Subject: Extendable dining table

Hello,

We sell to families in flats, and they want an extendable dining table. It seats six every day, eight when a couple visits and ten at holidays, with 600 mm of table edge each. We expect to sell 600 a year.

Closed, it must fit within 2.0 by 1.2 m and show one unbroken top. Whatever makes it longer has to live inside the table. One person extends or closes it without tools, pulling or pushing with 90 N at most, and with room for the fingers wherever the hand holds. There is no power socket under it. Extended, no joint may have a step over 1 mm or a gap over 3 mm.

The top stands 740 to 780 mm high. Our chairs are 450 mm wide with seats at 450 mm. Two must push in side by side along each long side, and thighs need 150 mm above the seat.

The surface should look like marble and put up with hot dishes, wine and lemon juice. Floors are wet-mopped and legs get kicked, so nothing down there may chip or rust.

People lean on tables. Closed, it should take 60 kg on a corner. Extended, it should take 35 kg at the middle of the far end, 50 mm in, or 15 kg at a far corner, and it must not tip.

Two fitters carry it upstairs and put it together in the home. No single item may exceed 55 kg, and the whole table should stay under 120 kg.

Our works does joinery, sheet metal, tube bending, machining, welding and finishing. We have regular suppliers of castings, mouldings, extrusions, stone, glass, upholstery and fittings.

Regards

The designer's answer:

**What the brief comes down to**

Ten diners means four on each long side and one at each end, so the open table needs at least 4 × 600 = 2,400 mm. Eight means three on each long side, so extending one end alone should be enough. I size for loads a little above those asked: 670 N on a closed corner, 400 N at the middle of an extended end and 200 N at its corner.

**1. A leaf hidden under each end**

A top that parts in the middle shows a joint when closed, so it is out. In a draw-leaf table the centre top floats up to let the leaves pass, but here the top weighs 44 kg. I fix the centre top and stow one leaf under each end. The leaf runs out below the top, then rises beside it. The centre is 1,803 mm long and each leaf 405 mm. With 2 mm gaps the table opens to 2,617 mm, or 654 mm a diner.

**2. Stone look at a weight two people can lift**

Marble 20 mm thick would weigh 1.803 × 0.900 × 0.020 × 2,700 = 88 kg, and lemon juice etches it. I laminate 3 mm porcelain to 8 mm toughened glass: 32.4 + 11.2 = 43.6 kg for the centre and 9.8 kg a leaf. The glass has no holes. The centre is bonded to four stand-offs and the leaves are taped to steel strips.

**3. How far the leaf must sink**

The panel is 11 mm thick. The stowed leaf also needs room for a 6 mm rubber lip under each end of the centre top. The ends overhang the stand-offs by 465 mm because the leaf lies there. Leant on, an end comes down on the leaf through its lip. The leaf sinks 21.3 mm, which leaves 4.3 mm under the lip.

**4. Links that stand past upright**

Ramps could raise the leaf, but it would rub up them under its own weight, where links turn on small bushes. I use three parallel 54 mm links a side, which keep the leaf level.

- Stowed, they lean 53° outward. At 45° the drop would be 54 × (cos 5° − cos 45°) = 15.6 mm, too little for panel and lip. At 70° the pull would double, since it grows with the tangent.
- Open, they stand 5° past upright against stop pins, so weight on the leaf holds them there.
- A catch drops between the end bar and a tie of the lift frame with 2 mm of play. The links need 54 × sin 5° = 4.7 mm to come back upright, so a knock cannot fold them. To close the table, a finger lifts the catch from below.

**5. One pull does both movements**

The end bar is the handle. Carriage and leaf run out together for 408 mm. Then rollers on the lift frame meet rubber buffers, and the carriage runs on for 48 mm and stands the links up. On closing, acetal guides hold the rollers back until the leaf has sunk.

The lifted parts weigh about 13.7 kg, so lifting starts at 134 × tan 53° = 178 N. That is too much for one hand. Two springs an end, at 1.44 N/mm and stretched 51 mm, give about 147 N. That leaves 30 to 40 N before friction.

**6. Slides and rails**

An extended leaf is a cantilever from the slides' front ends. The 400 N acts 454 mm out, which is 181 Nm; leaf and metalwork add 37 Nm. A 100 kg pair of 800 mm slides, rated at mid-length, carries 981 × 0.4 = 392 Nm. A 45 kg pair would carry 177 Nm and fail. With 200 N at a corner, 50 mm in from both edges, the near slide takes about 143 of its 196 Nm.

The rails are 60 × 20 × 1.5 mm tube. The corner load bends the near one with at most 218 Nm at the leg plate, or 70 MPa on 3.1 cm³.

**7. Diagonal blades for legs**

Each leg is a hollow stainless blade, 185 × 25 mm, turned 45°. Set along the table, all four would be about 26 times less stiff across it than along it. Turned, they brace both ways and open towards the sitter. The gap between two legs is 1,195 mm at their outer tips and 934 mm at its narrowest, enough for two 450 mm chairs. Beyond each leg an open leaf gives 693 mm for one more diner.

The frame is 520 mm wide, so a flat crank carries each leg out from under it. The crank is 25 mm deep with its top plate, to save knee room.

**8. Setting the joint**

Each leaf stands on four M6 studs held between nuts. The nuts set its height. The 11 mm holes let it shift 2.5 mm every way for gap and sides. Open, 15 mm rubber bumpers on the lift frame prop the centre top's end through its lip.

**Making, at 600 a year**

No press tools or moulds, only cutting dies for rubber.

- Rails, cross members, arms, end bars, lift ties: stock tube, sawn, drilled where needed, MIG-welded, powder-coated. Thin walls get rivet nuts or welded bosses.
- Leg plates, links, catches, lugs, head plates, foot caps: laser-cut. Link eyes are reamed in one jig so that the centres match.
- Blades, cranks, lift bars, stoppers: laser and press brake, with an inside radius of one thickness.
- Stand-offs, sleeves, bosses, pins, bridges, rollers: turned from bar.
- Guides: sawn from acetal strip. End ties and leaf strips: sawn from flat bar. Lips: cut to length from 24 × 6 mm rubber strip. Buffers: die-cut.
- Springs: wound to drawing.
- Bought: glass, porcelain, slides, shoulder screws, bushes, bumpers, studs, tape, plugs and fasteners.

**Assembly**

1. Weld and coat the frame; fit plugs, rivet nuts, fixed slide rails and guides.
2. Weld and coat carriages and lift frames. Shim the moving slide rails onto the arms, pin on the links, then add springs and catch.
3. Run the carriages in, fit the stoppers and cycle each end.
4. Weld and polish the legs; stick on the glides.
5. Bond the panels to stand-offs, lips and strips.
6. In the home, bolt on the legs, screw down the centre top from below, then fit and set the leaves.

**Check against the brief**

- Closed size: met, 1,803 × 900 mm, top unbroken, both leaves stowed inside.
- Six, eight or ten seats: met, at least 654 mm of edge each. The two middle diners have 598 mm each between the leg tips.
- Height: met, 762 mm.
- Thigh room: met. The lowest point, under the cranks, is 622 mm up against 600.
- Chairs: met, 934 mm for two.
- Hand force: to be tested. I estimate 54 to 75 N with friction. No tools or power are needed.
- Finger room: met, 19.7 mm between end bar and stowed leaf, and about 18 mm between the lifted catch's finger tab and the tie that closes on it. The rising leaf's edge passes about 2 mm from the centre top, so hands must stay off that joint. Telling people so is not enough: a bare end would leave 21.3 − 11 = 10.3 mm over the sunk leaf, room for a finger. The 6 mm rubber lip along each end of the centre top leaves 4.3 mm, too little for one.
- Joint: gap missed. It is 2 mm between the edges, but 2 + 2 × 0.8 = 3.6 mm across their chamfers at the surface, against 3. The facings' chamfers must shrink to 0.4 mm, which gives 2.8 mm. Step met as set and unloaded, to be tested under load.
- 35 kg at the far end, 15 kg at its corner: to be tested as a whole. The slides and rails hold by the sums above; the lift frame and its joints still need a load test. A full 400 N at a leaf corner would overload the near slide.
- Tipping: met. 400 N tips with 258 Nm against about 630 Nm of weight.
- 60 kg on a closed corner: to be tested. In a 1,003 mm wide top I estimate 21 to 32 MPa in the porcelain at 670 N. At 900 mm it is at most 1,003 / 900 = 1.11 times as much, 23 to 36 MPa, and it breaks at about 35, so the margin I size for may not hold. At the 60 kg asked, 589 N, it is 21 to 31 MPa. Before release I must work out the stress for the 900 mm top itself. If it stays that near breaking, the centre glass must be 10 mm thick, which adds 8.1 kg and breaks the 120 kg limit, so the buyer would have to be asked. The lip bears on the stowed leaf right out to its corner, so the test must watch the leaf's porcelain too. The leg plates also rely on the feet gripping the floor, so their stress on a wet, slippery one is still to be worked out, and the plates thickened if it is too high.
- Surface and legs: met for wine, lemon juice, kicks and wet floors by glazed porcelain and unpainted stainless steel. Hot dishes are to be tested, since the laminating bond lies only 3 mm below them.
- Heaviest item: met, 44 kg.
- Total mass: to be weighed, 118 kg against 120. The panels alone are 63 kg, and I keep the heavy slides because the leaves need them, so the top is only 900 mm wide. At 1,003 mm the panels would weigh 7.2 kg more and the legs, with longer cranks, 1.4 kg more: 127 kg in all. The 118 kg is without the laminating glue, which has 1.8 kg left for 2.35 m², or 0.77 kg/m². The glue layer must be kept within that, so the first table must be weighed.

design.py (build123d, millimetres) builds the pieces and their assembly, and ends with product, the parts list, where each made piece names the folder of its shop programs. Its other words: bodies: what moves as one, the first standing still; joins: how the copies of a body hold; joints: a tree, each at 0 in the pose drawn; stops: copies that meet at the end of a range; loops: pins that close a linkage; couples: gears, screws, belts and cables; followers: pushed along until they touch; springs: their two ends; order: each copy with the way it comes from, and how far; show: about six seconds of the product at work; carries: the load of its use; yearly: how many are made in a year; spec: the ratings, loads, sizes and flows of such a product. Part 1 of 2:

FILE: design.py
"""Extendable dining table: a fixed centre top, and two end leaves that run out on carriages and rise on links."""

from math import atan2, cos, degrees, hypot, radians, sin

from build123d import *


# Panels
HEIGHT, WIDTH, CENTRE, LEAF, GAP = 762, 900, 1803, 405, 2
FACING, GLASS = 3, 8
TAPE = 1  # elastic bond under the leaves
UNDER = HEIGHT - FACING - GLASS
LEAF_X = CENTRE / 2 + GAP + LEAF / 2
PAD_W, PAD_L, PAD_T = 24, 35, 6  # rubber pads on the stoppers; the lips are as wide and thick
LIP_L = WIDTH - 10  # a lip under each end of the centre top keeps fingers out, and comes down on the stowed leaf when leant on

# Frame
TUBE, WALL, CORNER = 20, 1.5, 3  # narrow side of the frame's and carriages' tubes; wall and corner radius of all tubes
FRAME_W, FRAME_Z = 520, 655
RAIL_L, RAIL_H = 1620, 60
RAIL_Y, MID_Z = (FRAME_W - TUBE) / 2, FRAME_Z + RAIL_H / 2
TIE_X, TIE_W, TIE_T = 735, 60, 4  # flat cross member under the rail ends
CROSS_L, CROSS_W = 670, 40  # inner cross member
CROSS_Z = FRAME_Z + RAIL_H
POST_Y, POST_D, DISC_D, DISC_T = 300, 25, 50, 5  # stand-offs
SLEEVE_D, SLEEVE_L = 28, 24  # each stand-off's seat, welded into both walls of the cross member
SLEEVE_Z = CROSS_Z + (TUBE - SLEEVE_L) / 2
POST_H = UNDER - SLEEVE_Z - SLEEVE_L
BEARER_L, BEARER_W, BEARER_T = FRAME_W - 2 * CORNER, 120, 8  # welded under both walls of each rail
WINDOWS = [(0, 80, 220), (190, 60, 76), (-190, 60, 76)]  # y, width and length of the bearer's cut-outs

# Legs
BLADE_W, BLADE_T, SKEW = 185, 25, 45
LEG_X, LEG_Y = 550, 314  # middle of the blade's inner face
SKIN, CRANK_T = 1.2, 2  # sheet of the hollow blade and of its crank
SKIN_BEND, CRANK_BEND = 2 * SKIN, 2 * CRANK_T  # outside radii
GLIDE_T, GLIDE_R, GLIDE_SIZE = 3, 2, (BLADE_W - 2, BLADE_T - 2)
LEG_TOP = FRAME_Z - BEARER_T
HEAD_Y, HEAD_L, HEAD_T, BOLTS = 195, 110, 4, (90, 60)  # the head plate's seat, thickness and screw pitches
HEAD_WINDOW = (56, 70)  # under the bearer
CRANK_W, CRANK_L, CRANK_Z = BLADE_W * cos(radians(SKEW)), LEG_Y - HEAD_Y + HEAD_L / 2, LEG_TOP - BLADE_T
LEG_HOLE, ACCESS, VENT = 10, 18, 4

# Slides: the standard heavy 53 x 19 side-mounted ball slide, used for STROKE of its travel
SLIDE_L, SLIDE_H, SLIDE_X, STROKE = 800, 53, 805, 456
SLIDE_T = 19.5  # side space: the slide runs in 19.2 to 19.8, and the powder coat takes 0.16
SLIDE_SHEET, SLIDE_INNER, SLIDE_BALL, M5_HOLE = 2, 39, 6, 5.5
FIXED_HOLES, MOVING_HOLES = (37, 101, 357, 741), (35, 419, 483, 739)  # back from the front end, on the slide's 32 mm grid
RIVET_HOLE, RIVET_HEAD = 7.2, 1  # M5 rivet nuts, whose holes are 7 to 7.1 once coated; the slides lie on their heads
SHIM = 1  # under each moving rail: 0 to 2 as fitted, for the width and parallelism of the two weldments
SLIDE_Y = RAIL_Y - TUBE / 2 - RIVET_HEAD

# Carriages
BAR_X, ARM_L, ARM_H = 1285, 825, 50  # outer face of the end bar, open
CARRIAGE_W = 2 * (SLIDE_Y - SLIDE_T - SHIM - RIVET_HEAD)
ARM_Y = (CARRIAGE_W - TUBE) / 2
BOSS_D, BOSS_OUT, BOSS_THREAD = 12, 7, 14  # tapped on the lathe, and welded at the arm's outer wall, clear of the thread
STOP_D, PIN_D, PIN_L, GROOVE_D, GROOVE_W = 10, 8, 35.5, 5, 3  # stop pins and grooved spring pins

# Lift: parallel links swing from STOWED, leaning outward, to OVER past upright
LINK, LINK_W, LINK_T, SHANK, EYE = 54, 18, 8, 13, 10
STOWED, OVER = 53, 5
PIVOT_XS, PIVOT_Z, SHOULDER = (516, 930, 1190), FRAME_Z + 15, 10
BUSH_FLANGE, THRUST_T = 1, 0.5  # beside a link on its shoulder screw
END_PLAY = (SHOULDER - LINK_T - BUSH_FLANGE - THRUST_T) / 2
LINK_OFF = END_PLAY + BUSH_FLANGE + LINK_T / 2  # from a boss's face to the middle of its link
PIVOT_Y = ARM_Y - TUBE / 2 - BOSS_OUT
UPPER_XS, UPPER_Z = [x - LINK * sin(radians(OVER)) for x in PIVOT_XS], PIVOT_Z + LINK * cos(radians(OVER))
LIFT_T, LIFT_H, LIFT_W, LIFT_X = 3, 28, 32, 467
LIFT_Y, LIFT_Z = PIVOT_Y - 2 * LINK_OFF, UPPER_Z + LINK_W / 2 - LIFT_H  # the angle's corner
LIFT_L = UPPER_XS[-1] + LINK_W / 2 - LIFT_X
LIFT_BOSS_L = 18  # for the upper pivots, the bumpers and the catch: welded at the back only, then tapped through from the open side
STUD_XS, STUD_HOLE, M6_HOLE, M6_SLOT = (965, 1160), 11, 6.6, 12  # a stud shifts 2.5 every way, to set the leaf's gap and line up its sides
STRIP_L, STRIP_W, STRIP_T, STRIP_X, STRIP_Y = 275, 40, 4, sum(STUD_XS) / 2, LIFT_Y - 20  # stowed, the strips end a finger short of the end bar
LIFT_TIE, LIFT_TIE_L = 15, 2 * (LIFT_Y - 2 * LIFT_T)  # a square tube beside each pair of studs keeps the lift bars from rolling
LIFT_TIES = [(995, LIFT_Z + LIFT_T + LIFT_TIE / 2), (1120, LIFT_Z - LIFT_TIE / 2)]  # the outer one hangs under them, and is the catch's keeper
BUMPER_X, BUMPER_SEAT = 888, 722  # the bumpers rise under the lip at the centre top's end and hold it flush with the leaf

# The bridge ties the lift bars' inner ends; its rollers rise between the padded stoppers and the guides
BRIDGE_L, BRIDGE_D, BRIDGE_THREAD, BRIDGE_HOLE = 2 * (LIFT_Y - LIFT_T), 14, 11, 6.2
ROLLER_D, ROLLER_L, ROLLER_BORE, JOURNAL_D, JOURNAL_L = 20, 64.5, 12.2, 12, 65
GUIDE_PLAY, BUFFER_PLAY = 0.5, 0.2
BRIDGE_X, BRIDGE_Z = LIFT_X + LINK_W / 2, LIFT_Z + LIFT_H - ROLLER_D / 2
STOPPER_X, STOPPER_Y = BRIDGE_X + ROLLER_D / 2 + BUFFER_PLAY + PAD_T, LIFT_Y - LIFT_W - 4
STOPPER_T, STOPPER_H, STOPPER_FOOT = 3, 71, 30
STOPPER_W = LEG_X + BEARER_W / 2 - STOPPER_X
STOPPER_TIP, STOPPER_ROOT, STOPPER_HEEL, STOPPER_SCREW_IN = 10, 45, 18, 20
STOPPER_SCREWS = [LEG_X + x - STOPPER_X for x in (-35, 35)]

# Guides: a guide's face leads its roller straight down, and its underside holds the stowed lift bar down, with 1 of play
GUIDE_L, GUIDE_H, GUIDE_T, GUIDE_Y, GUIDE_PITCH, GUIDE_SINK = 60, 25, 8, 155, 36, 11.6
GUIDE_X, GUIDE_Z = BRIDGE_X - ROLLER_D / 2 - GUIDE_PLAY, CROSS_Z + TUBE / 2
GUIDE_SCREWS = [GUIDE_Y + way * GUIDE_PITCH / 2 for way in (-1, 1)]
CROSS_X = GUIDE_X - GUIDE_T - RIVET_HEAD - CROSS_W / 2

# Catch: a strut behind the end bar drops behind the outer lift tie and locks the links upright; a finger lifts it from below
CATCH_X, CATCH_Z, CATCH_LIFT, CATCH_PLAY = 1248, FRAME_Z + 43, 6, 2  # even with its play taken up, the links stay past upright
CATCH_L, CATCH_NOSE = CATCH_X - LIFT_TIES[1][0] - LIFT_TIE / 2 - CATCH_PLAY, (-3, 6)
CATCH_PIN, TAB_W, TAB_H = (-37, -6), 30, 25  # the stop pin from the pivot; the finger tab lies under it
LUG_T, LUG_L, LUG_H, LUG_TIP, LUG_TOP, LUG_Y = 3, 66, 45, 27, 10, 8

# Counterbalance springs: they take 80% of the pull as lifting starts, finish the lift and hold the links past upright
SPRING_D, SPRING_WIRE, SPRING_COILS, SPRING_STRETCH = 14, 1.8, 40, 7  # wound open, with no initial tension
SPRING_Y, SPRING_PIN, SPRING_X = PIVOT_Y - 1.5, (1005, PIVOT_Z + 28), 1095
SPRING_SPAN = hypot(SPRING_X - SPRING_PIN[0], UPPER_Z - SPRING_PIN[1])
SPRING_L = SPRING_SPAN + GROOVE_D + SPRING_WIRE
HOOK_GROOVE = SPRING_Y - LIFT_Y + LIFT_T  # along the post on the lift bar
HOOK_POST_L = HOOK_GROOVE + 4.5

EDGE, WELD_PLAY = 0.3, 0.1  # chamfer on turned steel; round a boss or pin in its hole
UP, DOWN = (Align.CENTER, Align.CENTER, Align.MIN), (Align.CENTER, Align.CENTER, Align.MAX)


def stop_at(lean, along, way):
    """Where a stop pin touches the edge of the middle link, as that leans outward by lean degrees."""
    a, off = radians(lean), way * (SHANK + STOP_D) / 2
    return PIVOT_XS[1] + along * sin(a) + off * cos(a), PIVOT_Z + along * cos(a) - off * sin(a)


STOP_PINS = [stop_at(-OVER, 28, -1), stop_at(STOWED, 36, 1)]


def blind_thread(depth):
    """The hollow of a blind M6 hole, down from z = 0."""
    core, drilled = 5 / 2, depth + 3
    with BuildPart() as hollow:
        Cylinder(6 / 2, depth, align=DOWN)
        Cylinder(core, drilled, align=DOWN)
        with Locations((0, 0, -drilled)):
            Cone(0, core, 0.6 * core, align=DOWN)
    return hollow.part


def box_tube(w, h, start, end):
    with BuildPart() as tube:
        with BuildSketch(Plane.YZ.offset(start)):
            RectangleRounded(w, h, CORNER)
            RectangleRounded(w - 2 * WALL, h - 2 * WALL, CORNER - WALL, mode=Mode.SUBTRACT)
        extrude(amount=end - start)
    return tube.part


def fold(plane, centre, quadrant, t, length):
    """A right-angle bend in sheet t thick, with an inside radius of t."""
    with BuildPart() as bend:
        with BuildSketch(plane):
            with Locations(centre):
                Circle(2 * t)
                Circle(t, mode=Mode.SUBTRACT)
                Rectangle(2 * t, 2 * t, align=[Align.MIN if q > 0 else Align.MAX for q in quadrant], mode=Mode.INTERSECT)
        extrude(amount=length)
    return bend.part


def other_hand(part):
    with BuildPart() as twin:
        add(part)
        mirror(about=Plane.XZ, mode=Mode.REPLACE)
    return twin.part


# ---- Panels, bought cut to size

def panel(length, thickness, face):
    with BuildPart() as slab:
        with BuildSketch():
            RectangleRounded(length, WIDTH, 2)
        extrude(amount=thickness)
        chamfer(slab.faces().sort_by(Axis.Z)[face].edges(), 0.8)
    return slab.part


def make_centre_glass():
    return panel(CENTRE, GLASS, 0)


def make_centre_facing():
    return panel(CENTRE, FACING, -1)


def make_leaf_glass():
    return panel(LEAF, GLASS, 0)


def make_leaf_facing():
    return panel(LEAF, FACING, -1)


# ---- Frame

def make_rail():
    with BuildPart() as rail:
        add(box_tube(TUBE, RAIL_H, -RAIL_L / 2, RAIL_L / 2))
        with BuildSketch(Plane.XZ):  # for the slides' rivet nuts, in the inner wall
            with Locations(*[(end * (SLIDE_X - x), 0) for end in (1, -1) for x in FIXED_HOLES]):
                Circle(RIVET_HOLE / 2)
        extrude(amount=TUBE, mode=Mode.SUBTRACT)
    return rail.part


def make_end_tie():
    with BuildPart() as tie:
        Box(FRAME_W, TIE_W, TIE_T, align=DOWN)
    return tie.part


def make_cross_member():
    with BuildPart() as member:
        add(box_tube(CROSS_W, TUBE, -CROSS_L / 2, CROSS_L / 2))
        with GridLocations(2 * POST_Y, 0, 2, 1):
            Hole((SLEEVE_D + WELD_PLAY) / 2)
        with BuildSketch(Plane.XZ):  # for the guides' rivet nuts, in the outer wall
            with Locations(*[(side * y, 0) for side in (1, -1) for y in GUIDE_SCREWS]):
                Circle(RIVET_HOLE / 2)
        extrude(amount=CROSS_W, mode=Mode.SUBTRACT)
    return member.part


def make_post_sleeve():
    with BuildPart() as sleeve:
        Cylinder(SLEEVE_D / 2, SLEEVE_L, align=UP)
        chamfer(sleeve.edges().filter_by(GeomType.CIRCLE), EDGE)
        Hole(LEG_HOLE / 2)
    return sleeve.part


def make_guide():
    with BuildPart() as guide:
        Box(GUIDE_L, GUIDE_H, GUIDE_T, align=DOWN)
        with GridLocations(GUIDE_PITCH, 0, 2, 1):
            CounterSinkHole(M5_HOLE / 2, GUIDE_SINK / 2, counter_sink_angle=90)
    return guide.part


BOLT_GRID = [(x * BOLTS[0] / 2, y * BOLTS[1] / 2) for x in (1, -1) for y in (1, -1)]
BEARER_HOLES = [(x, side * HEAD_Y + y) for side in (1, -1) for x, y in BOLT_GRID]
STOPPER_HOLES = [(STOPPER_X + x - LEG_X, side * (STOPPER_Y - STOPPER_SCREW_IN)) for side in (1, -1) for x in STOPPER_SCREWS]


def make_leg_bearer():
    with BuildPart() as bearer:
        with BuildSketch():
            RectangleRounded(BEARER_W, BEARER_L, 4)
            for y, w, length in WINDOWS:
                with Locations((0, y)):
                    RectangleRounded(w, length, 12, mode=Mode.SUBTRACT)
        extrude(amount=BEARER_T)
        with Locations(*BEARER_HOLES):
            Hole(8 / 2)  # M8
        with Locations(*STOPPER_HOLES):
            Hole(6 / 2)  # M6
    return bearer.part


def make_stand_off():
    with BuildPart() as post:
        Cylinder(POST_D / 2, POST_H, align=UP)
        with Locations((0, 0, POST_H)):
            Cylinder(DISC_D / 2, DISC_T, align=DOWN)
        rims = post.edges().filter_by(GeomType.CIRCLE)
        chamfer(rims.group_by(Axis.Z)[0] + rims.group_by(SortBy.RADIUS)[-1], 0.5)
        Hole(8 / 2)  # M8
    return post.part


def make_stopper_left():
    """A gusset with a foot, and an upright flange for the pad that stops the roller. Origin: the corner of their outer faces."""
    bend = 2 * STOPPER_T
    with BuildPart() as stopper:
        with BuildSketch(Plane.XZ) as gusset:
            Polygon((bend, bend), (STOPPER_W, bend), (STOPPER_W, STOPPER_HEEL), (STOPPER_ROOT, STOPPER_HEEL),
                    (STOPPER_TIP, STOPPER_H), (bend, STOPPER_H), align=None)
            fillet([v for v in gusset.vertices() if min(v.X, v.Y) > bend + 1], 2)
        extrude(amount=STOPPER_T)
        add(fold(Plane.YZ.offset(bend), (-bend, bend), (1, -1), STOPPER_T, STOPPER_W - bend))
        with BuildSketch():
            with Locations((bend, -bend)):
                Rectangle(STOPPER_W - bend, STOPPER_FOOT - bend, align=(Align.MIN, Align.MAX))
            with Locations(*[(x, -STOPPER_SCREW_IN) for x in STOPPER_SCREWS]):
                SlotOverall(M6_SLOT, M6_HOLE, mode=Mode.SUBTRACT)  # sets the roller's play
        extrude(amount=STOPPER_T)
        add(fold(Plane.XY.offset(bend), (bend, -bend), (-1, 1), STOPPER_T, STOPPER_H - bend))
        with Locations((0, -bend, bend)):
            Box(STOPPER_T, PAD_W, STOPPER_H - bend, align=(Align.MIN, Align.MAX, Align.MIN))
    return stopper.part


def make_stopper_right():
    return other_hand(make_stopper_left())


def make_pad():
    with BuildPart() as pad:
        with BuildSketch():
            RectangleRounded(PAD_W, PAD_L, GLIDE_R)
        extrude(amount=PAD_T)
    return pad.part


def make_top_lip():
    with BuildPart() as lip:
        Box(PAD_W, LIP_L, PAD_T, align=UP)
    return lip.part


# ---- Legs: a blade turned SKEW to the table, and a crank that runs square in under the frame

def on_blade(along, across):
    """From the blade's width and thickness to the crank's x and y."""
    a = radians(SKEW)
    return along * cos(a) - across * sin(a), along * sin(a) + across * cos(a)


BLADE_H, BACK_H = LEG_TOP - HEAD_T - GLIDE_T, CRANK_Z - GLIDE_T
HEAD_HOLES = [(x, HEAD_Y - LEG_Y + y) for x, y in BOLT_GRID]


def make_blade_shell():
    with BuildPart() as shell:
        with BuildSketch() as section:
            Rectangle(BLADE_W, BLADE_T, align=(Align.CENTER, Align.MIN))
            Rectangle(BLADE_W - 2 * SKIN, BLADE_T - SKIN, align=(Align.CENTER, Align.MIN), mode=Mode.SUBTRACT)
            fillet(section.vertices().group_by(Axis.Y)[1], SKIN)
            fillet(section.vertices().group_by(Axis.Y)[-1], SKIN_BEND)
        extrude(amount=BLADE_H)
    return shell.part


def make_blade_back():
    with BuildPart() as back:
        Box(BLADE_W - 2 * SKIN, BACK_H, SKIN, align=UP)
    return back.part


def make_foot_cap():
    with BuildPart() as cap:
        with BuildSketch():
            RectangleRounded(BLADE_W - 2 * SKIN, BLADE_T - 2 * SKIN, SKIN)
            Circle(VENT / 2, mode=Mode.SUBTRACT)
        extrude(amount=SKIN)
    return cap.part


def make_glide():
    with BuildPart() as glide:
        with BuildSketch():
            RectangleRounded(*GLIDE_SIZE, GLIDE_R)
        extrude(amount=GLIDE_T)
    return glide.part


FLOOR_X, FLOOR_END = CRANK_W / 2 - CRANK_BEND, -CRANK_L + CRANK_BEND
WALL_ENDS = {1: CRANK_W / 2 - CRANK_T, -1: -CRANK_W / 2}
WALL_H = BLADE_T - HEAD_T - CRANK_BEND
TONGUE = (FLOOR_X + WALL_ENDS[1]) * cos(radians(SKEW))  # the floor runs on through the blade and braces the knee
TONGUE_HEEL = FLOOR_X / cos(radians(SKEW))


def make_crank_left():
    with BuildPart() as crank:
        with BuildSketch():
            Polygon((-FLOOR_X, FLOOR_END), (FLOOR_X, FLOOR_END), (FLOOR_X, WALL_ENDS[1]), on_blade(TONGUE, BLADE_T - SKIN),
                    on_blade(-TONGUE_HEEL, BLADE_T - SKIN), on_blade(-TONGUE_HEEL, 0), align=None)
            with Locations(*HEAD_HOLES):
                Circle(ACCESS / 2, mode=Mode.SUBTRACT)
        extrude(amount=CRANK_T)
        for side, end in WALL_ENDS.items():
            add(fold(Plane.XZ.offset(-end), (side * FLOOR_X, CRANK_BEND), (side, -1), CRANK_T, end - FLOOR_END))
            with Locations((side * (CRANK_W - CRANK_T) / 2, FLOOR_END, CRANK_BEND)):
                Box(CRANK_T, end - FLOOR_END, WALL_H, align=(Align.CENTER, Align.MIN, Align.MIN))
        add(fold(Plane.YZ.offset(-FLOOR_X), (FLOOR_END, CRANK_BEND), (-1, -1), CRANK_T, 2 * FLOOR_X))
        with Locations((0, -CRANK_L + CRANK_T / 2, CRANK_BEND)):
            Box(2 * FLOOR_X, CRANK_T, WALL_H, align=UP)
    return crank.part


def make_crank_right():
    return other_hand(make_crank_left())


def make_head_plate():
    """Closes the top of blade and crank. One blank serves both hands, turned over."""
    with BuildPart() as plate:
        with BuildSketch() as outline:
            Polygon((-CRANK_W / 2, -CRANK_L), (CRANK_W / 2, -CRANK_L), on_blade(BLADE_W / 2, 0), on_blade(BLADE_W / 2, BLADE_T),
                    on_blade(-BLADE_W / 2, BLADE_T), on_blade(-BLADE_W / 2, 0), align=None)
            by_y = outline.vertices().sort_by(Axis.Y)
            fillet([outline.vertices().sort_by(Axis.X)[0], by_y[-1], *by_y[:2]], SKIN_BEND)
            with Locations(*HEAD_HOLES):
                Circle(LEG_HOLE / 2, mode=Mode.SUBTRACT)
            with Locations((0, HEAD_Y - LEG_Y)):
                RectangleRounded(*HEAD_WINDOW, 12, mode=Mode.SUBTRACT)
        extrude(amount=HEAD_T / 2, both=True)
    return plate.part


# ---- Carriages

ARM_HOLES = [(x - BAR_X, z - MID_Z, d) for d, places in ((BOSS_D, [(x, PIVOT_Z) for x in PIVOT_XS]), (STOP_D, STOP_PINS), (PIN_D, [SPRING_PIN])) for x, z in places]
ARM_SCREWS = [SLIDE_X + STROKE - x - BAR_X for x in MOVING_HOLES]


def make_arm_left():
    with BuildPart() as arm:
        add(box_tube(TUBE, ARM_H, -ARM_L, 0))
        split(bisect_by=Plane((-TUBE / 2, 0, 0), z_dir=(-1, 1, 0)))
        with BuildSketch(Plane.XZ):  # for the bosses and pins
            for x, z, d in ARM_HOLES:
                with Locations((x, z)):
                    Circle((d + WELD_PLAY) / 2)
        extrude(amount=TUBE, both=True, mode=Mode.SUBTRACT)
        with BuildSketch(Plane.XZ):  # for the slide's rivet nuts, in the outer wall
            with Locations(*[(x, 0) for x in ARM_SCREWS]):
                Circle(RIVET_HOLE / 2)
        extrude(amount=-TUBE, mode=Mode.SUBTRACT)
    return arm.part


def make_arm_right():
    return other_hand(make_arm_left())


def make_end_bar():
    with BuildPart() as bar:
        add(box_tube(TUBE, ARM_H, -CARRIAGE_W / 2, CARRIAGE_W / 2))
        for end in (1, -1):
            split(bisect_by=Plane((end * ARM_Y, 0, 0), z_dir=(-end, 1, 0)))
    return bar.part


BOSS_L = TUBE + BOSS_OUT


def make_pivot_boss():
    with BuildPart() as boss:
        Cylinder(BOSS_D / 2, BOSS_L, align=DOWN)
        chamfer(boss.edges().filter_by(GeomType.CIRCLE), EDGE)
        add(blind_thread(BOSS_THREAD), mode=Mode.SUBTRACT)
    return boss.part


PIN_GROOVE = CARRIAGE_W / 2 - SPRING_Y


def grooved_pin(length, groove):
    with BuildPart() as pin:
        Cylinder(PIN_D / 2, length, align=UP)
        chamfer(pin.edges().filter_by(GeomType.CIRCLE), EDGE)
        with BuildSketch(Plane.XY.offset(groove)):  # takes the spring's hook
            Circle(PIN_D / 2)
            Circle(GROOVE_D / 2, mode=Mode.SUBTRACT)
        extrude(amount=GROOVE_W / 2, both=True, mode=Mode.SUBTRACT)
    return pin.part


def make_stop_pin():
    with BuildPart() as pin:
        Cylinder(STOP_D / 2, PIN_L, align=UP)
        chamfer(pin.edges().filter_by(GeomType.CIRCLE), EDGE)
    return pin.part


def make_spring_pin():
    return grooved_pin(PIN_L, PIN_GROOVE)

def make_spring_post():
    return grooved_pin(HOOK_POST_L, HOOK_GROOVE)


def make_catch_lug():
    """Origin: the catch's pivot."""
    root = BAR_X - TUBE - CATCH_X
    with BuildPart() as lug:
        with BuildSketch() as outline:
            Polygon((root, LUG_TOP), (root - LUG_L, LUG_TOP), (root - LUG_L, LUG_TOP - LUG_TIP), (-root, LUG_TOP - LUG_TIP), (root, LUG_TOP - LUG_H), align=None)
            fillet(outline.vertices().filter_by_position(Axis.X, -LUG_L, 0), 5)
            Circle((BOSS_D + WELD_PLAY) / 2, mode=Mode.SUBTRACT)
            with Locations(CATCH_PIN):
                Circle((STOP_D + WELD_PLAY) / 2, mode=Mode.SUBTRACT)
        extrude(amount=LUG_T)
    return lug.part

def make_catch():
    """Origin: its pivot. The stop pin in the wide hole ends its swing both ways."""
    (low, high), eye, tab = CATCH_NOSE, LINK_W / 2, CATCH_PIN[0] - TAB_W / 2
    resting, lifted = Vector(CATCH_PIN), Vector(CATCH_PIN).rotate(Axis.Z, CATCH_LIFT)
    with BuildPart() as catch:
        with BuildSketch() as outline:
            Polygon((0, eye), (tab, eye), (-CATCH_L, high), (-CATCH_L, low), (tab, low), (tab, -TAB_H), (tab + TAB_W, -TAB_H), (tab + TAB_W, -eye), (0, -eye), align=None)
            fillet([v for v in outline.vertices() if tab - 1 < v.X < -1 and v.Y < 0], 5)
            fillet(outline.vertices().group_by(Axis.X)[0], 1)
            Circle(eye)
            with Locations((resting + lifted) / 2):
                Circle((STOP_D + (resting - lifted).length) / 2, mode=Mode.SUBTRACT)
        extrude(amount=LINK_T / 2, both=True)
        Hole(EYE / 2)  # H7 for the bush
    return catch.part


# ---- Lift

def make_link():
    with BuildPart() as link:
        with BuildSketch() as outline:
            Rectangle(SHANK, LINK, align=(Align.CENTER, Align.MIN))
            with Locations((0, 0), (0, LINK)):
                Circle(LINK_W / 2)
            fillet([v for v in outline.vertices() if abs(abs(v.X) - SHANK / 2) < 0.01], LINK_T)
        extrude(amount=LINK_T / 2, both=True)
        with Locations((0, 0), (0, LINK)):
            Hole(EYE / 2)  # H7 for the bushes
    return link.part


def make_lift_bar_left():
    bend = 2 * LIFT_T
    with BuildPart() as bar:
        with BuildSketch(Plane.XZ) as wall:
            with Locations((0, bend)):
                Rectangle(LIFT_L, LIFT_H - bend, align=(Align.MIN, Align.MIN))
            fillet(wall.vertices().group_by(Axis.Y)[-1], LINK_W / 2)
            with Locations(*[(x - LIFT_X, UPPER_Z - LIFT_Z) for x in UPPER_XS]):
                Circle((BOSS_D + WELD_PLAY) / 2, mode=Mode.SUBTRACT)
            with Locations((BRIDGE_X - LIFT_X, BRIDGE_Z - LIFT_Z)):
                Circle(BRIDGE_HOLE / 2, mode=Mode.SUBTRACT)
            with Locations((SPRING_X - LIFT_X, UPPER_Z - LIFT_Z)):
                Circle((PIN_D + WELD_PLAY) / 2, mode=Mode.SUBTRACT)
        extrude(amount=LIFT_T)
        add(fold(Plane.YZ, (-bend, bend), (1, -1), LIFT_T, LIFT_L))
        with BuildSketch():
            with Locations((0, -bend)):
                Rectangle(LIFT_L, LIFT_W - bend, align=(Align.MIN, Align.MAX))
            with Locations(*[(x - LIFT_X, STRIP_Y - LIFT_Y) for x in STUD_XS]):
                Circle(STUD_HOLE / 2, mode=Mode.SUBTRACT)
            with Locations((BUMPER_X - LIFT_X, STRIP_Y - LIFT_Y)):
                Circle((BOSS_D + WELD_PLAY) / 2, mode=Mode.SUBTRACT)
        extrude(amount=LIFT_T)
    return bar.part


def make_lift_bar_right():
    return other_hand(make_lift_bar_left())


def make_lift_boss():
    with BuildPart() as boss:
        Cylinder(BOSS_D / 2, LIFT_BOSS_L, align=UP)
        chamfer(boss.edges().filter_by(GeomType.CIRCLE), EDGE)
        Hole(6 / 2)  # M6
    return boss.part


def make_lift_tie():
    return box_tube(LIFT_TIE, LIFT_TIE, -LIFT_TIE_L / 2, LIFT_TIE_L / 2)


def make_bridge():
    with BuildPart() as bridge:
        Cylinder(JOURNAL_D / 2, BRIDGE_L)
        chamfer(bridge.edges().filter_by(GeomType.CIRCLE), EDGE)
        Cylinder(BRIDGE_D / 2, BRIDGE_L - 2 * JOURNAL_L)
        with Locations(Pos(0, 0, BRIDGE_L / 2), Pos(0, 0, -BRIDGE_L / 2) * Rot(180, 0, 0)):
            add(blind_thread(BRIDGE_THREAD), mode=Mode.SUBTRACT)
    return bridge.part


def make_roller():
    with BuildPart() as roller:
        Cylinder(ROLLER_D / 2, ROLLER_L, align=UP)
        chamfer(roller.edges().filter_by(GeomType.CIRCLE), 0.5)
        Hole(ROLLER_BORE / 2)
    return roller.part


def make_leaf_strip():
    with BuildPart() as strip:
        Box(STRIP_L, STRIP_W, STRIP_T, align=UP)
    return strip.part


def make_spring():
    hook = (SPRING_D - SPRING_WIRE) / 2
    first_coil = 2 * (hook - SPRING_WIRE)
    with BuildPart() as spring:
        with Locations((0, 0, first_coil)):
            add(ring(SPRING_D, SPRING_D - 2 * SPRING_WIRE, SPRING_L - 2 * first_coil))
        with BuildSketch(Plane.XZ):
            with Locations((0, hook), (0, SPRING_L - hook)):
                Circle(hook + SPRING_WIRE / 2)
                Circle(hook - SPRING_WIRE / 2, mode=Mode.SUBTRACT)
            Rectangle(SPRING_D, SPRING_L, align=(Align.CENTER, Align.MIN), mode=Mode.INTERSECT)
        extrude(amount=SPRING_WIRE / 2, both=True)
    return spring.part


# ---- Standard parts

WASHER_T, LOCK_T, FLANGE_NUT_H, PLUG_HEAD = 1.6, 2, 6, 5
BUMPER_H, BUMPER_STUD, STUD_L, SUNK_HEAD = 15, 18, 50, 11.2
BUSH_GRIP, PLUG_GRIP = 0.06, 0.2
BALL_Y, BALL_Z = (SLIDE_H + SLIDE_INNER - 2 * SLIDE_SHEET) / 4, 11


def ring(outside, bore, height):
    with BuildPart() as part:
        Cylinder(outside / 2, height, align=UP)
        Hole(bore / 2)
    return part.part


def slide_channel(height, web, lip, length, holes):
    """One rail of a slide: front end at x = 0, back of its web at z = web."""
    with BuildPart() as rail:
        with BuildSketch(Plane.YZ):
            with Locations((0, (web + lip) / 2)):
                Rectangle(height, abs(lip - web))
            with Locations((0, (web + lip) / 2 + (SLIDE_SHEET if web < lip else -SLIDE_SHEET))):
                Rectangle(height - 2 * SLIDE_SHEET, abs(lip - web), mode=Mode.SUBTRACT)
            with Locations((BALL_Y, BALL_Z), (-BALL_Y, BALL_Z)):
                Circle(SLIDE_BALL / 2 + (0 if web < lip else 0.05), mode=Mode.SUBTRACT)  # ball tracks
        extrude(amount=-length)
        with Locations(*[(-x, 0, web) for x in holes]):
            Hole(M5_HOLE / 2)
    return rail.part


def make_slide_fixed_rail():
    with BuildPart() as rail:
        add(slide_channel(SLIDE_H, 0, SLIDE_T - 0.8, SLIDE_L, FIXED_HOLES))
        with BuildSketch(Plane.YZ):
            with Locations((BALL_Y, BALL_Z), (-BALL_Y, BALL_Z)):
                Circle(SLIDE_BALL / 2)
        extrude(amount=STROKE - SLIDE_L)
        with Locations((-SLIDE_L + 1.5, 0, 0)):
            Box(3, SLIDE_H / 3, SLIDE_T - 0.8, align=UP)  # back stop
    return rail.part


def make_slide_moving_rail():
    return slide_channel(SLIDE_INNER, SLIDE_T, 5.5, SLIDE_L - 3, MOVING_HOLES)


def make_rivet_nut():
    with BuildPart() as nut:
        Cylinder(10 / 2, RIVET_HEAD, align=UP)
        Cylinder(RIVET_HOLE / 2, 12, align=DOWN)
        with Locations((0, 0, RIVET_HEAD)):
            CounterBoreHole(5 / 2, 5.6 / 2, 7.5)
    return nut.part


def socket_screw(d, length, head, k, key):
    with BuildPart() as screw:
        Cylinder(head / 2, k, align=UP)
        fillet(screw.edges().group_by(Axis.Z)[-1], 0.7 if k >= d else 0.8 * k)
        with BuildSketch(Plane.XY.offset(k)):
            RegularPolygon(key / 2, 6, major_radius=False)
        extrude(amount=-0.55 * k, mode=Mode.SUBTRACT)
        Cylinder(d / 2, length, align=DOWN)
    return screw.part


def make_guide_screw():
    with BuildPart() as screw:
        Cylinder(5 / 2, 25, align=DOWN)
        Cone(5 / 2, SUNK_HEAD / 2, (SUNK_HEAD - 5) / 2, align=DOWN)
        with BuildSketch():
            RegularPolygon(3 / 2, 6, major_radius=False)
        extrude(amount=-2, mode=Mode.SUBTRACT)
    return screw.part


def make_shoulder_screw():
    with BuildPart() as screw:
        Cylinder(4, SHOULDER, align=UP)
        with Locations((0, 0, SHOULDER)):
            Cylinder(6.5, 5.5, align=UP)
        with BuildSketch(Plane.XY.offset(SHOULDER + 5.5)):
            RegularPolygon(2, 6, major_radius=False)
        extrude(amount=-3.3, mode=Mode.SUBTRACT)
        Cylinder(3, 11, align=DOWN)
    return screw.part


def make_bush():
    with BuildPart() as bush:
        Cylinder(7.5, BUSH_FLANGE, align=UP)
        Cylinder((EYE + BUSH_GRIP) / 2, 6.5, align=DOWN)
        Hole(8.06 / 2)
    return bush.part


def make_flange_nut():
    with BuildPart() as nut:
        with BuildSketch():
            RegularPolygon(5, 6, major_radius=False)
        extrude(amount=FLANGE_NUT_H)
        Cylinder(14.2 / 2, 1.5, align=UP)
        Hole(3)
    return nut.part


def make_weld_stud():
    with BuildPart() as stud:
        Cylinder(3.75, 1, align=UP)
        Cylinder(3, STUD_L, align=UP)
    return stud.part


def make_bumper_stud():
    with BuildPart() as stud:
        Cylinder(3, BUMPER_STUD, align=UP)
        chamfer(stud.edges().group_by(Axis.Z)[-1], 0.6)
        Cylinder(9, 1.5, align=DOWN)
    return stud.part


def make_bumper():
    with BuildPart() as bumper:
        Cone(8.4, 10, BUMPER_H, align=DOWN)
        fillet(bumper.edges().group_by(Axis.Z)[0], 1.2)
        Cylinder(9, 1.5, align=DOWN, mode=Mode.SUBTRACT)
    return bumper.part


def make_tape():
    with BuildPart() as tape:
        Box(STRIP_L, STRIP_W, TAPE, align=UP)
    return tape.part


def tube_plug(w, h):
    with BuildPart() as plug:
        with BuildSketch(Plane.YZ):
            RectangleRounded(w, h, CORNER)
        extrude(amount=PLUG_HEAD)
        fillet(plug.faces().sort_by(Axis.X)[-1].edges(), 2)
        with BuildSketch(Plane.YZ):
            RectangleRounded(w - 2 * WALL + PLUG_GRIP, h - 2 * WALL + PLUG_GRIP, CORNER - WALL + PLUG_GRIP / 2)
            Rectangle(w - 8, h - 8, mode=Mode.SUBTRACT)
        extrude(amount=-13)
    return plug.part


# ---- Places: the +x end is laid out, and the other end is the same turned half round

ENDS, SIDES = (Rot(0, 0, 0), Rot(0, 0, 180)), (1, -1)
FLIP = Rot(180, 0, 0)


def ends(x, y, z, turn=Rot()):
    return [end * Pos(x, y, z) * turn for end in ENDS]


def corners(points, turn=lambda side: Rot()):
    """Each point on both sides of both ends."""
    return [end * Pos(x, side * y, z) * turn(side) for end in ENDS for side in SIDES for x, y, z in points]


def inward(side):
    return Rot(90 * side, 0, 0)


def outward(side):
    return Rot(-90 * side, 0, 0)


def downward(side):
    return FLIP


def blades(z, then=Pos()):
    return corners([(LEG_X, LEG_Y, z)], lambda side: Rot(0, 0, SKEW if side > 0 else 180 - SKEW) * then)


if __name__ == "__main__":
    rail, tie, cross, bearer, post = make_rail(), make_end_tie(), make_cross_member(), make_leg_bearer(), make_stand_off()
    shell, back, cap, glide, head = make_blade_shell(), make_blade_back(), make_foot_cap(), make_glide(), make_head_plate()
    crank_left, crank_right, stopper_left, stopper_right = make_crank_left(), make_crank_right(), make_stopper_left(), make_stopper_right()
    arm_left, arm_right, end_bar, boss, pin = make_arm_left(), make_arm_right(), make_end_bar(), make_pivot_boss(), make_stop_pin()
    lift_left, lift_right, lift_tie, link, bridge, roller = make_lift_bar_left(), make_lift_bar_right(), make_lift_tie(), make_link(), make_bridge(), make_roller()
    spring, spring_pin, spring_post = make_spring(), make_spring_pin(), make_spring_post()
    strip, tape, leaf_glass, leaf_facing = make_leaf_strip(), make_tape(), make_leaf_glass(), make_leaf_facing()
    fixed_rail, moving_rail, rivet_nut, shoulder_screw, bush = make_slide_fixed_rail(), make_slide_moving_rail(), make_rivet_nut(), make_shoulder_screw(), make_bush()
    sleeve, guide, pad, lip, lug, catch, lift_boss = make_post_sleeve(), make_guide(), make_pad(), make_top_lip(), make_catch_lug(), make_catch(), make_lift_boss()
    cap_screw, top_screw, guide_screw = socket_screw(8, 16, 13, 8, 6), socket_screw(8, 35, 13, 8, 6), make_guide_screw()
    button_screw, slide_screw, flange_nut = socket_screw(6, 12, 10.5, 3.3, 4), socket_screw(5, 16, 9.5, 2.75, 3), make_flange_nut()
    lock_washer, washer, stud_washer = ring(14.8, 8.1, LOCK_T), ring(12, 6.4, WASHER_T), ring(18, 6.4, WASHER_T)
    thrust, shim = ring(15, 8.2, THRUST_T), ring(10, 5.3, SHIM)
    stud, bumper, bumper_stud = make_weld_stud(), make_bumper(), make_bumper_stud()
    rail_plug, cross_plug = tube_plug(TUBE, RAIL_H), tube_plug(CROSS_W, TUBE)

    head_z, strip_z, link_y = LEG_TOP - HEAD_T, UNDER - TAPE - STRIP_T, (PIVOT_Y + LIFT_Y) / 2
    leg_seats = [(LEG_X + x, LEG_Y + y, head_z) for x, y in HEAD_HOLES]
    post_seats = [(CROSS_X, POST_Y, SLEEVE_Z)]
    guide_seats = corners([(CROSS_X + CROSS_W / 2, y, GUIDE_Z) for y in GUIDE_SCREWS], lambda side: Rot(0, 90, 0))
    stud_tops = corners([(x, STRIP_Y, LIFT_Z + LIFT_T) for x in STUD_XS])
    stud_bottoms = corners([(x, STRIP_Y, LIFT_Z) for x in STUD_XS], downward)
    stopper_seats = corners([(STOPPER_X + x, STOPPER_Y - STOPPER_SCREW_IN, FRAME_Z + STOPPER_T) for x in STOPPER_SCREWS])
    lower = corners([(x, PIVOT_Y, PIVOT_Z) for x in PIVOT_XS], inward)
    upper = corners([(x, LIFT_Y, UPPER_Z) for x in UPPER_XS], outward)
    catch_seats = ends(CATCH_X, LINK_OFF, CATCH_Z, inward(1))
    pivots = lower + upper + catch_seats
    rail_seats = corners([(SLIDE_X - x, RAIL_Y - TUBE / 2, MID_Z) for x in FIXED_HOLES], inward)
    arm_seats = corners([(BAR_X + x, CARRIAGE_W / 2, MID_Z) for x in ARM_SCREWS], outward)
    slope = degrees(atan2(SPRING_X - SPRING_PIN[0], UPPER_Z - SPRING_PIN[1]))

    assembly = Compound(children=[
        Pos(0, 0, UNDER) * make_centre_glass(),  # Centre glass-1
        Pos(0, 0, UNDER + GLASS) * make_centre_facing(),  # Centre facing-1
        *[at * leaf_glass for at in ends(LEAF_X, 0, UNDER)],  # Leaf glass
        *[at * leaf_facing for at in ends(LEAF_X, 0, UNDER + GLASS)],  # Leaf facing
        *[at * rail for at in ends(0, RAIL_Y, MID_Z)],  # Rail
        *[at * tie for at in ends(TIE_X, 0, FRAME_Z, Rot(0, 0, 90))],  # End tie
        *[at * cross for at in ends(CROSS_X, 0, CROSS_Z + TUBE / 2, Rot(0, 0, 90))],  # Cross member
        *[at * bearer for at in ends(LEG_X, 0, LEG_TOP)],  # Leg bearer
        *[at * sleeve for at in corners(post_seats)],  # Post sleeve
        *[at * Pos(0, 0, SLEEVE_L) * post for at in corners(post_seats)],  # Stand-off
        *[at * lip for at in ends(BUMPER_X, 0, UNDER - PAD_T)],  # Top lip
        *[at * guide for at in corners([(GUIDE_X, GUIDE_Y, GUIDE_Z)], lambda side: Rot(0, 90, 90))],  # Guide
        *[at * pad for at in corners([(STOPPER_X - PAD_T, STOPPER_Y - 2 * STOPPER_T - PAD_W / 2, FRAME_Z + STOPPER_H - PAD_L / 2)], lambda side: Rot(0, 90, 90))],  # Buffer
        *[at * stopper_left for at in ends(STOPPER_X, STOPPER_Y, FRAME_Z)],  # Stopper left
        *[at * stopper_right for at in ends(STOPPER_X, -STOPPER_Y, FRAME_Z)],  # Stopper right
        *[at * shell for at in blades(GLIDE_T)],  # Blade shell
        *[at * back for at in blades(GLIDE_T, Pos(0, SKIN, BACK_H / 2) * Rot(90, 0, 0))],  # Blade back
        *[at * cap for at in blades(GLIDE_T, Pos(0, BLADE_T / 2, 0))],  # Foot cap
        *[at * glide for at in blades(0, Pos(0, BLADE_T / 2, 0))],  # Glide
        *[at * crank_left for at in ends(LEG_X, LEG_Y, CRANK_Z)],  # Crank left
        *[at * crank_right for at in ends(LEG_X, -LEG_Y, CRANK_Z)],  # Crank right
        *[at * head for at in corners([(LEG_X, LEG_Y, LEG_TOP - HEAD_T / 2)], lambda side: Rot(90 - 90 * side, 0, 0))],  # Head plate
        *[at * arm_left for at in ends(BAR_X, ARM_Y, MID_Z)],  # Arm left
        *[at * arm_right for at in ends(BAR_X, -ARM_Y, MID_Z)],  # Arm right
        *[at * end_bar for at in ends(BAR_X - TUBE / 2, 0, MID_Z, Rot(0, 0, -90))],  # End bar
        *[at * lug for at in ends(CATCH_X, LUG_Y + LUG_T, CATCH_Z, inward(1))],  # Catch lug
        *[at * catch for at in ends(CATCH_X, 0, CATCH_Z, inward(1))],  # Catch
        *[at * boss for at in lower],  # Pivot boss
        *[at * FLIP * lift_boss for at in upper + catch_seats],  # Lift boss
        *[at * pin for at in corners([(x, CARRIAGE_W / 2, z) for x, z in STOP_PINS], inward) + ends(CATCH_X + CATCH_PIN[0], -LINK_OFF, CATCH_Z + CATCH_PIN[1], outward(1))],  # Stop pin
        *[at * spring_pin for at in corners([(SPRING_PIN[0], CARRIAGE_W / 2, SPRING_PIN[1])], inward)],  # Spring pin
        *[at * link for at in corners([(x, link_y, PIVOT_Z) for x in PIVOT_XS], lambda side: Rot(90, 0, OVER))],  # Link
        *[at * lift_left for at in ends(LIFT_X, LIFT_Y, LIFT_Z)],  # Lift bar left
        *[at * lift_right for at in ends(LIFT_X, -LIFT_Y, LIFT_Z)],  # Lift bar right
        *[end * Pos(x, 0, z) * Rot(0, 0, 90) * lift_tie for end in ENDS for x, z in LIFT_TIES],  # Lift tie
        *[at * lift_boss for at in corners([(BUMPER_X, STRIP_Y, BUMPER_SEAT)], downward)],  # Bumper boss
        *[at * spring_post for at in corners([(SPRING_X, LIFT_Y - LIFT_T, UPPER_Z)], outward)],  # Spring post
        *[at * bridge for at in ends(BRIDGE_X, 0, BRIDGE_Z, Rot(90, 0, 0))],  # Bridge
        *[at * button_screw for at in corners([(BRIDGE_X, LIFT_Y, BRIDGE_Z)], outward)],  # Bridge screw, thread lock
        *[at * roller for at in corners([(BRIDGE_X, (BRIDGE_L - JOURNAL_L + ROLLER_L) / 2, BRIDGE_Z)], inward)],  # Roller
        *[at * strip for at in corners([(STRIP_X, STRIP_Y, strip_z)])],  # Leaf strip

        *[at * Pos(0, 0, (SPRING_SPAN - SPRING_L) / 2) * spring for at in corners([(SPRING_PIN[0], SPRING_Y, SPRING_PIN[1])], lambda side: Rot(0, slope, 0))],  # Spring
        *[at * tape for at in corners([(STRIP_X, STRIP_Y, UNDER - TAPE)])],  # Bonding tape
        *[at * fixed_rail for at in corners([(SLIDE_X, SLIDE_Y, MID_Z)], inward)],  # Slide fixed rail
        *[at * moving_rail for at in corners([(SLIDE_X + STROKE, SLIDE_Y, MID_Z)], inward)],  # Slide moving rail
        *[at * rivet_nut for at in rail_seats + arm_seats + guide_seats],  # Rivet nut
        *[at * Pos(0, 0, RIVET_HEAD) * shim for at in arm_seats],  # Slide shim

        *[at * Pos(0, 0, RIVET_HEAD + SLIDE_SHEET) * slide_screw for at in rail_seats + [seat * Pos(0, 0, SHIM) for seat in arm_seats]],  # Slide screw, thread lock
        *[at * Pos(0, 0, RIVET_HEAD + GUIDE_T - (GUIDE_SINK - SUNK_HEAD) / 2) * guide_screw for at in guide_seats],  # Guide screw, thread lock
        *[at * shoulder_screw for at in pivots],  # Pivot screw, thread lock
        *[at * Pos(0, 0, END_PLAY + BUSH_FLANGE) * FLIP * bush for at in pivots],  # Link bush
        *[at * Pos(0, 0, SHOULDER - THRUST_T) * thrust for at in pivots],  # Thrust washer
        *[at * stud for at in corners([(x, STRIP_Y, strip_z) for x in STUD_XS], downward)],  # Weld stud
        *[at * stud_washer for at in stud_tops + stud_bottoms],  # Stud washer
        *[at * flange_nut for at in [top * Pos(0, 0, WASHER_T) for top in stud_tops] + corners([(BUMPER_X, STRIP_Y, BUMPER_SEAT)])],  # Setting nut
        *[at * Pos(0, 0, WASHER_T) * flange_nut for at in stud_bottoms],  # Clamping nut
        *[at * bumper for at in corners([(BUMPER_X, STRIP_Y, UNDER - PAD_T - BUMPER_H)], downward)],  # Bumper
        *[at * bumper_stud for at in corners([(BUMPER_X, STRIP_Y, UNDER - PAD_T - BUMPER_H)], downward)],  # Bumper stud
        *[at * Pos(0, 0, LOCK_T) * cap_screw for at in corners(leg_seats, downward)],  # Cap screw
        *[at * Pos(0, 0, LOCK_T) * top_screw for at in corners(post_seats, downward)],  # Top screw
        *[at * lock_washer for at in corners(leg_seats, downward) + corners(post_seats, downward)],  # Lock washer
        *[at * Pos(0, 0, WASHER_T) * button_screw for at in stopper_seats],  # Stopper screw, thread lock
        *[at * washer for at in stopper_seats],  # Washer
        *[at * rail_plug for at in corners([(RAIL_L / 2, RAIL_Y, MID_Z)])],  # Rail plug
        *[at * cross_plug for at in corners([(CROSS_X, CROSS_L / 2, CROSS_Z + TUBE / 2)], lambda side: Rot(0, 0, 90 * side))],  # Cross plug
    ])


# ---- Product

def made(folder, material, finish):
    return {"folder": folder, "material": material, "finish": finish}


def bought(name, material, finish, grams=None, thread=None):
    entry = {"bought": name, "material": material, "finish": finish}
    if grams:
        entry["grams"] = grams
    if thread:
        male, d, start, end = thread
        entry["threads"] = [{"male": male, "d": d, "pitch": {5: 0.8, 6: 1}[d], "from": [0, 0, start], "to": [0, 0, end]}]
    return entry


def copies(name, group=0, each=1, after=0):
    """The names of a piece's copies in one group (an end, a corner), where every group has so many each."""
    return [f"{name}-{after + group * each + i + 1}" for i in range(each)]


def put(names, way=None, travel=40):
    names = [names] if isinstance(names, str) else names
    return {"put": names, "from": way, "travel": travel} if way else {"put": names}


def unit(name, steps, way, travel=40):
    """Built aside, then fitted."""
    return [{"group": name, "steps": steps}, put(f"@{name}", way, travel)]


def both(joint, to, seconds):
    return {"move": {f"{end} {joint}": to for end in ("left", "right")}, "seconds": seconds}


STEEL, STAINLESS, WHITE, MIRROR, ZINC = "mild steel S235", "stainless steel 316", "white paint", "chrome", "zinc steel"
GLAZE = "#e3e0d6 paint"
SLIDE = "heavy-duty ball-bearing slide 53 x 19 x 800, full extension, detachable, hold-in detent, 100 kg"
BUMPER = "rubber foot with stud 20 x 15, M6 x 18, 16 kg"
FLANGE_NUT = bought("serrated flange nut M6, class 8, zinc plated, DIN 6923", "steel, class 8", ZINC, 3.8, (False, 6, 0, FLANGE_NUT_H))
PIVOT, SLIDE_SCREW, STOPPER_SCREW, GUIDE_SCREW, BRIDGE_SCREW = (f"{name} screw, thread lock" for name in ("Pivot", "Slide", "Stopper", "Guide", "Bridge"))
ABOVE, BELOW = [0, 0, 1], [0, 0, -1]

pieces = {
    "Centre glass": bought(f"toughened glass {CENTRE} x {WIDTH} x {GLASS}, edges polished", "glass", "#35594a glass"),
    "Centre facing": bought(f"marble-look porcelain slab {CENTRE} x {WIDTH} x {FACING}", "porcelain", GLAZE, round(CENTRE * WIDTH * FACING * 0.0023)),
    "Leaf glass": bought(f"toughened glass {LEAF} x {WIDTH} x {GLASS}, edges polished", "glass", "#35594a glass"),
    "Leaf facing": bought(f"marble-look porcelain slab {LEAF} x {WIDTH} x {FACING}", "porcelain", GLAZE, round(LEAF * WIDTH * FACING * 0.0023)),
    "Rail": made("rail", STEEL, WHITE),
    "End tie": made("end_tie", STEEL, WHITE),
    "Cross member": made("cross_member", STEEL, WHITE),
    "Leg bearer": made("leg_bearer", STEEL, WHITE),
    "Post sleeve": made("post_sleeve", STEEL, WHITE),
    "Top lip": made("top_lip", "rubber", "grey rubber"),
    "Buffer": made("pad", "rubber", "grey rubber"),
    "Guide": made("guide", "acetal (POM)", "white plastic"),
    "Stand-off": made("stand_off", "stainless steel 303", "stainless steel"),
    "Stopper left": made("stopper_left", STEEL, ZINC),
    "Stopper right": made("stopper_right", STEEL, ZINC),
    "Blade shell": made("blade_shell", STAINLESS, MIRROR),
    "Blade back": made("blade_back", STAINLESS, MIRROR),
    "Foot cap": made("foot_cap", STAINLESS, "stainless steel"),
    "Glide": made("glide", "rubber", "black rubber"),
    "Crank left": made("crank_left", STAINLESS, MIRROR),
    "Crank right": made("crank_right", STAINLESS, MIRROR),
    "Head plate": made("head_plate", STAINLESS, MIRROR),
    "Arm left": made("arm_left", STEEL, WHITE),
    "Arm right": made("arm_right", STEEL, WHITE),
    "End bar": made("end_bar", STEEL, WHITE),
    "Catch lug": made("catch_lug", STEEL, WHITE),
    "Catch": made("catch", STEEL, ZINC),
    "Pivot boss": made("pivot_boss", STEEL, WHITE),
    "Stop pin": made("stop_pin", STEEL, WHITE),
    "Spring pin": made("spring_pin", STEEL, WHITE),
    "Link": made("link", STEEL, ZINC),
    "Lift bar left": made("lift_bar_left", STEEL, WHITE),
    "Lift bar right": made("lift_bar_right", STEEL, WHITE),
    "Lift tie": made("lift_tie", STEEL, WHITE),
    "Lift boss": made("lift_boss", STEEL, WHITE),
    "Bumper boss": made("lift_boss", STEEL, WHITE),
    "Spring post": made("spring_post", STEEL, WHITE),
    "Bridge": made("bridge", "free-cutting steel 11SMnPb30", ZINC),
    "Roller": made("roller", "acetal (POM)", "white plastic"),
    "Leaf strip": made("leaf_strip", "stainless steel 304", "stainless steel"),
    "Spring": made("spring", "spring steel", "blackened steel"),
    "Bonding tape": bought(f"structural acrylic foam tape {STRIP_W} x {TAPE}, double-sided", "foam", "grey rubber", 8),
    "Slide fixed rail": bought(SLIDE, ZINC, ZINC, 1450),
    "Slide moving rail": bought(SLIDE, ZINC, ZINC, 550),
    "Rivet nut": bought("blind rivet nut M5, flat head, sheet 0.5-3, steel", ZINC, ZINC, 2, (False, 5, -6.5, -12)),
    "Slide shim": {"bought": "ISO7089 M5"},
    SLIDE_SCREW: {"bought": "ISO7380 M5x16"},
    GUIDE_SCREW: {"bought": "ISO10642 M5x25"},
    BRIDGE_SCREW: {"bought": "ISO7380 M6x12"},
    PIVOT: bought("shoulder screw 8 x 10, M6, ISO 7379, 12.9", "alloy steel 12.9", "blackened steel", 11.1, (True, 6, -2.6, -11)),
    "Link bush": bought("flanged plain bush 8 x 10 x 7.5, flange 15, plastic", "filled pa6 with solid lubricant", "dark grey plastic", 0.45),
    "Thrust washer": bought("plastic thrust washer 8 x 15 x 0.5", "filled pa6 with solid lubricant", "dark grey plastic", 0.1),
    "Weld stud": bought("weld stud M6 x 50, ISO 13918 PT, stainless A2", "stainless steel 304", "stainless steel", 9, (True, 6, 2, STUD_L)),
    "Stud washer": bought("large washer ISO7093 M6, 18 x 1.6, zinc steel", "mild steel", ZINC, 2.8),
    "Setting nut": FLANGE_NUT,
    "Clamping nut": FLANGE_NUT,
    "Bumper": bought(BUMPER, "rubber", "black rubber", 4.3),
    "Bumper stud": bought(BUMPER, ZINC, ZINC, 6.4, (True, 6, 0, BUMPER_STUD)),
    "Cap screw": {"bought": "ISO4762 M8x16"},
    "Top screw": {"bought": "ISO4762 M8x35"},
    "Lock washer": bought("spring lock washer M8, DIN 127 B, 8.1 x 14.8 x 2", ZINC, ZINC, 1.6),
    STOPPER_SCREW: {"bought": "ISO7380 M6x12"},
    "Washer": {"bought": "ISO7089 M6"},
    "Rail plug": bought("tube end plug for tube 60 x 20 x 1-2", "polyethylene", "white plastic", 7),
    "Cross plug": bought("tube end plug for tube 40 x 20 x 1-2", "polyethylene", "white plastic", 5.2),
}

bodies, joints, loops, couples, stops, followers, springs = {"frame": []}, [], [], [], [], [], []
posts, lips = copies("Stand-off", each=4), copies("Top lip", each=2)
joins = [[piece, "Centre glass-1", "glue"] for piece in ("Centre facing-1", *posts, *lips)]
joins += [[f"{member}-{n}", f"Rail-{m}", "weld"] for member in ("End tie", "Leg bearer", "Cross member") for n in (1, 2) for m in (1, 2)]  # MIG
frame_steps = [put(copies("Rail", each=2)), put(copies("End tie", each=2) + copies("Leg bearer", each=2), BELOW), put(copies("Cross member", each=2), ABOVE),
               put(copies("Post sleeve", each=4), ABOVE)]
carriage_steps, leg_steps, leaf_steps = [], [], []
top_steps = [*unit("centre top", [put("Centre glass-1"), put("Centre facing-1", ABOVE), put(posts + lips, BELOW)], ABOVE),
             put(copies("Lock washer", each=4, after=16), BELOW), put(copies("Top screw", each=4), BELOW, 50)]
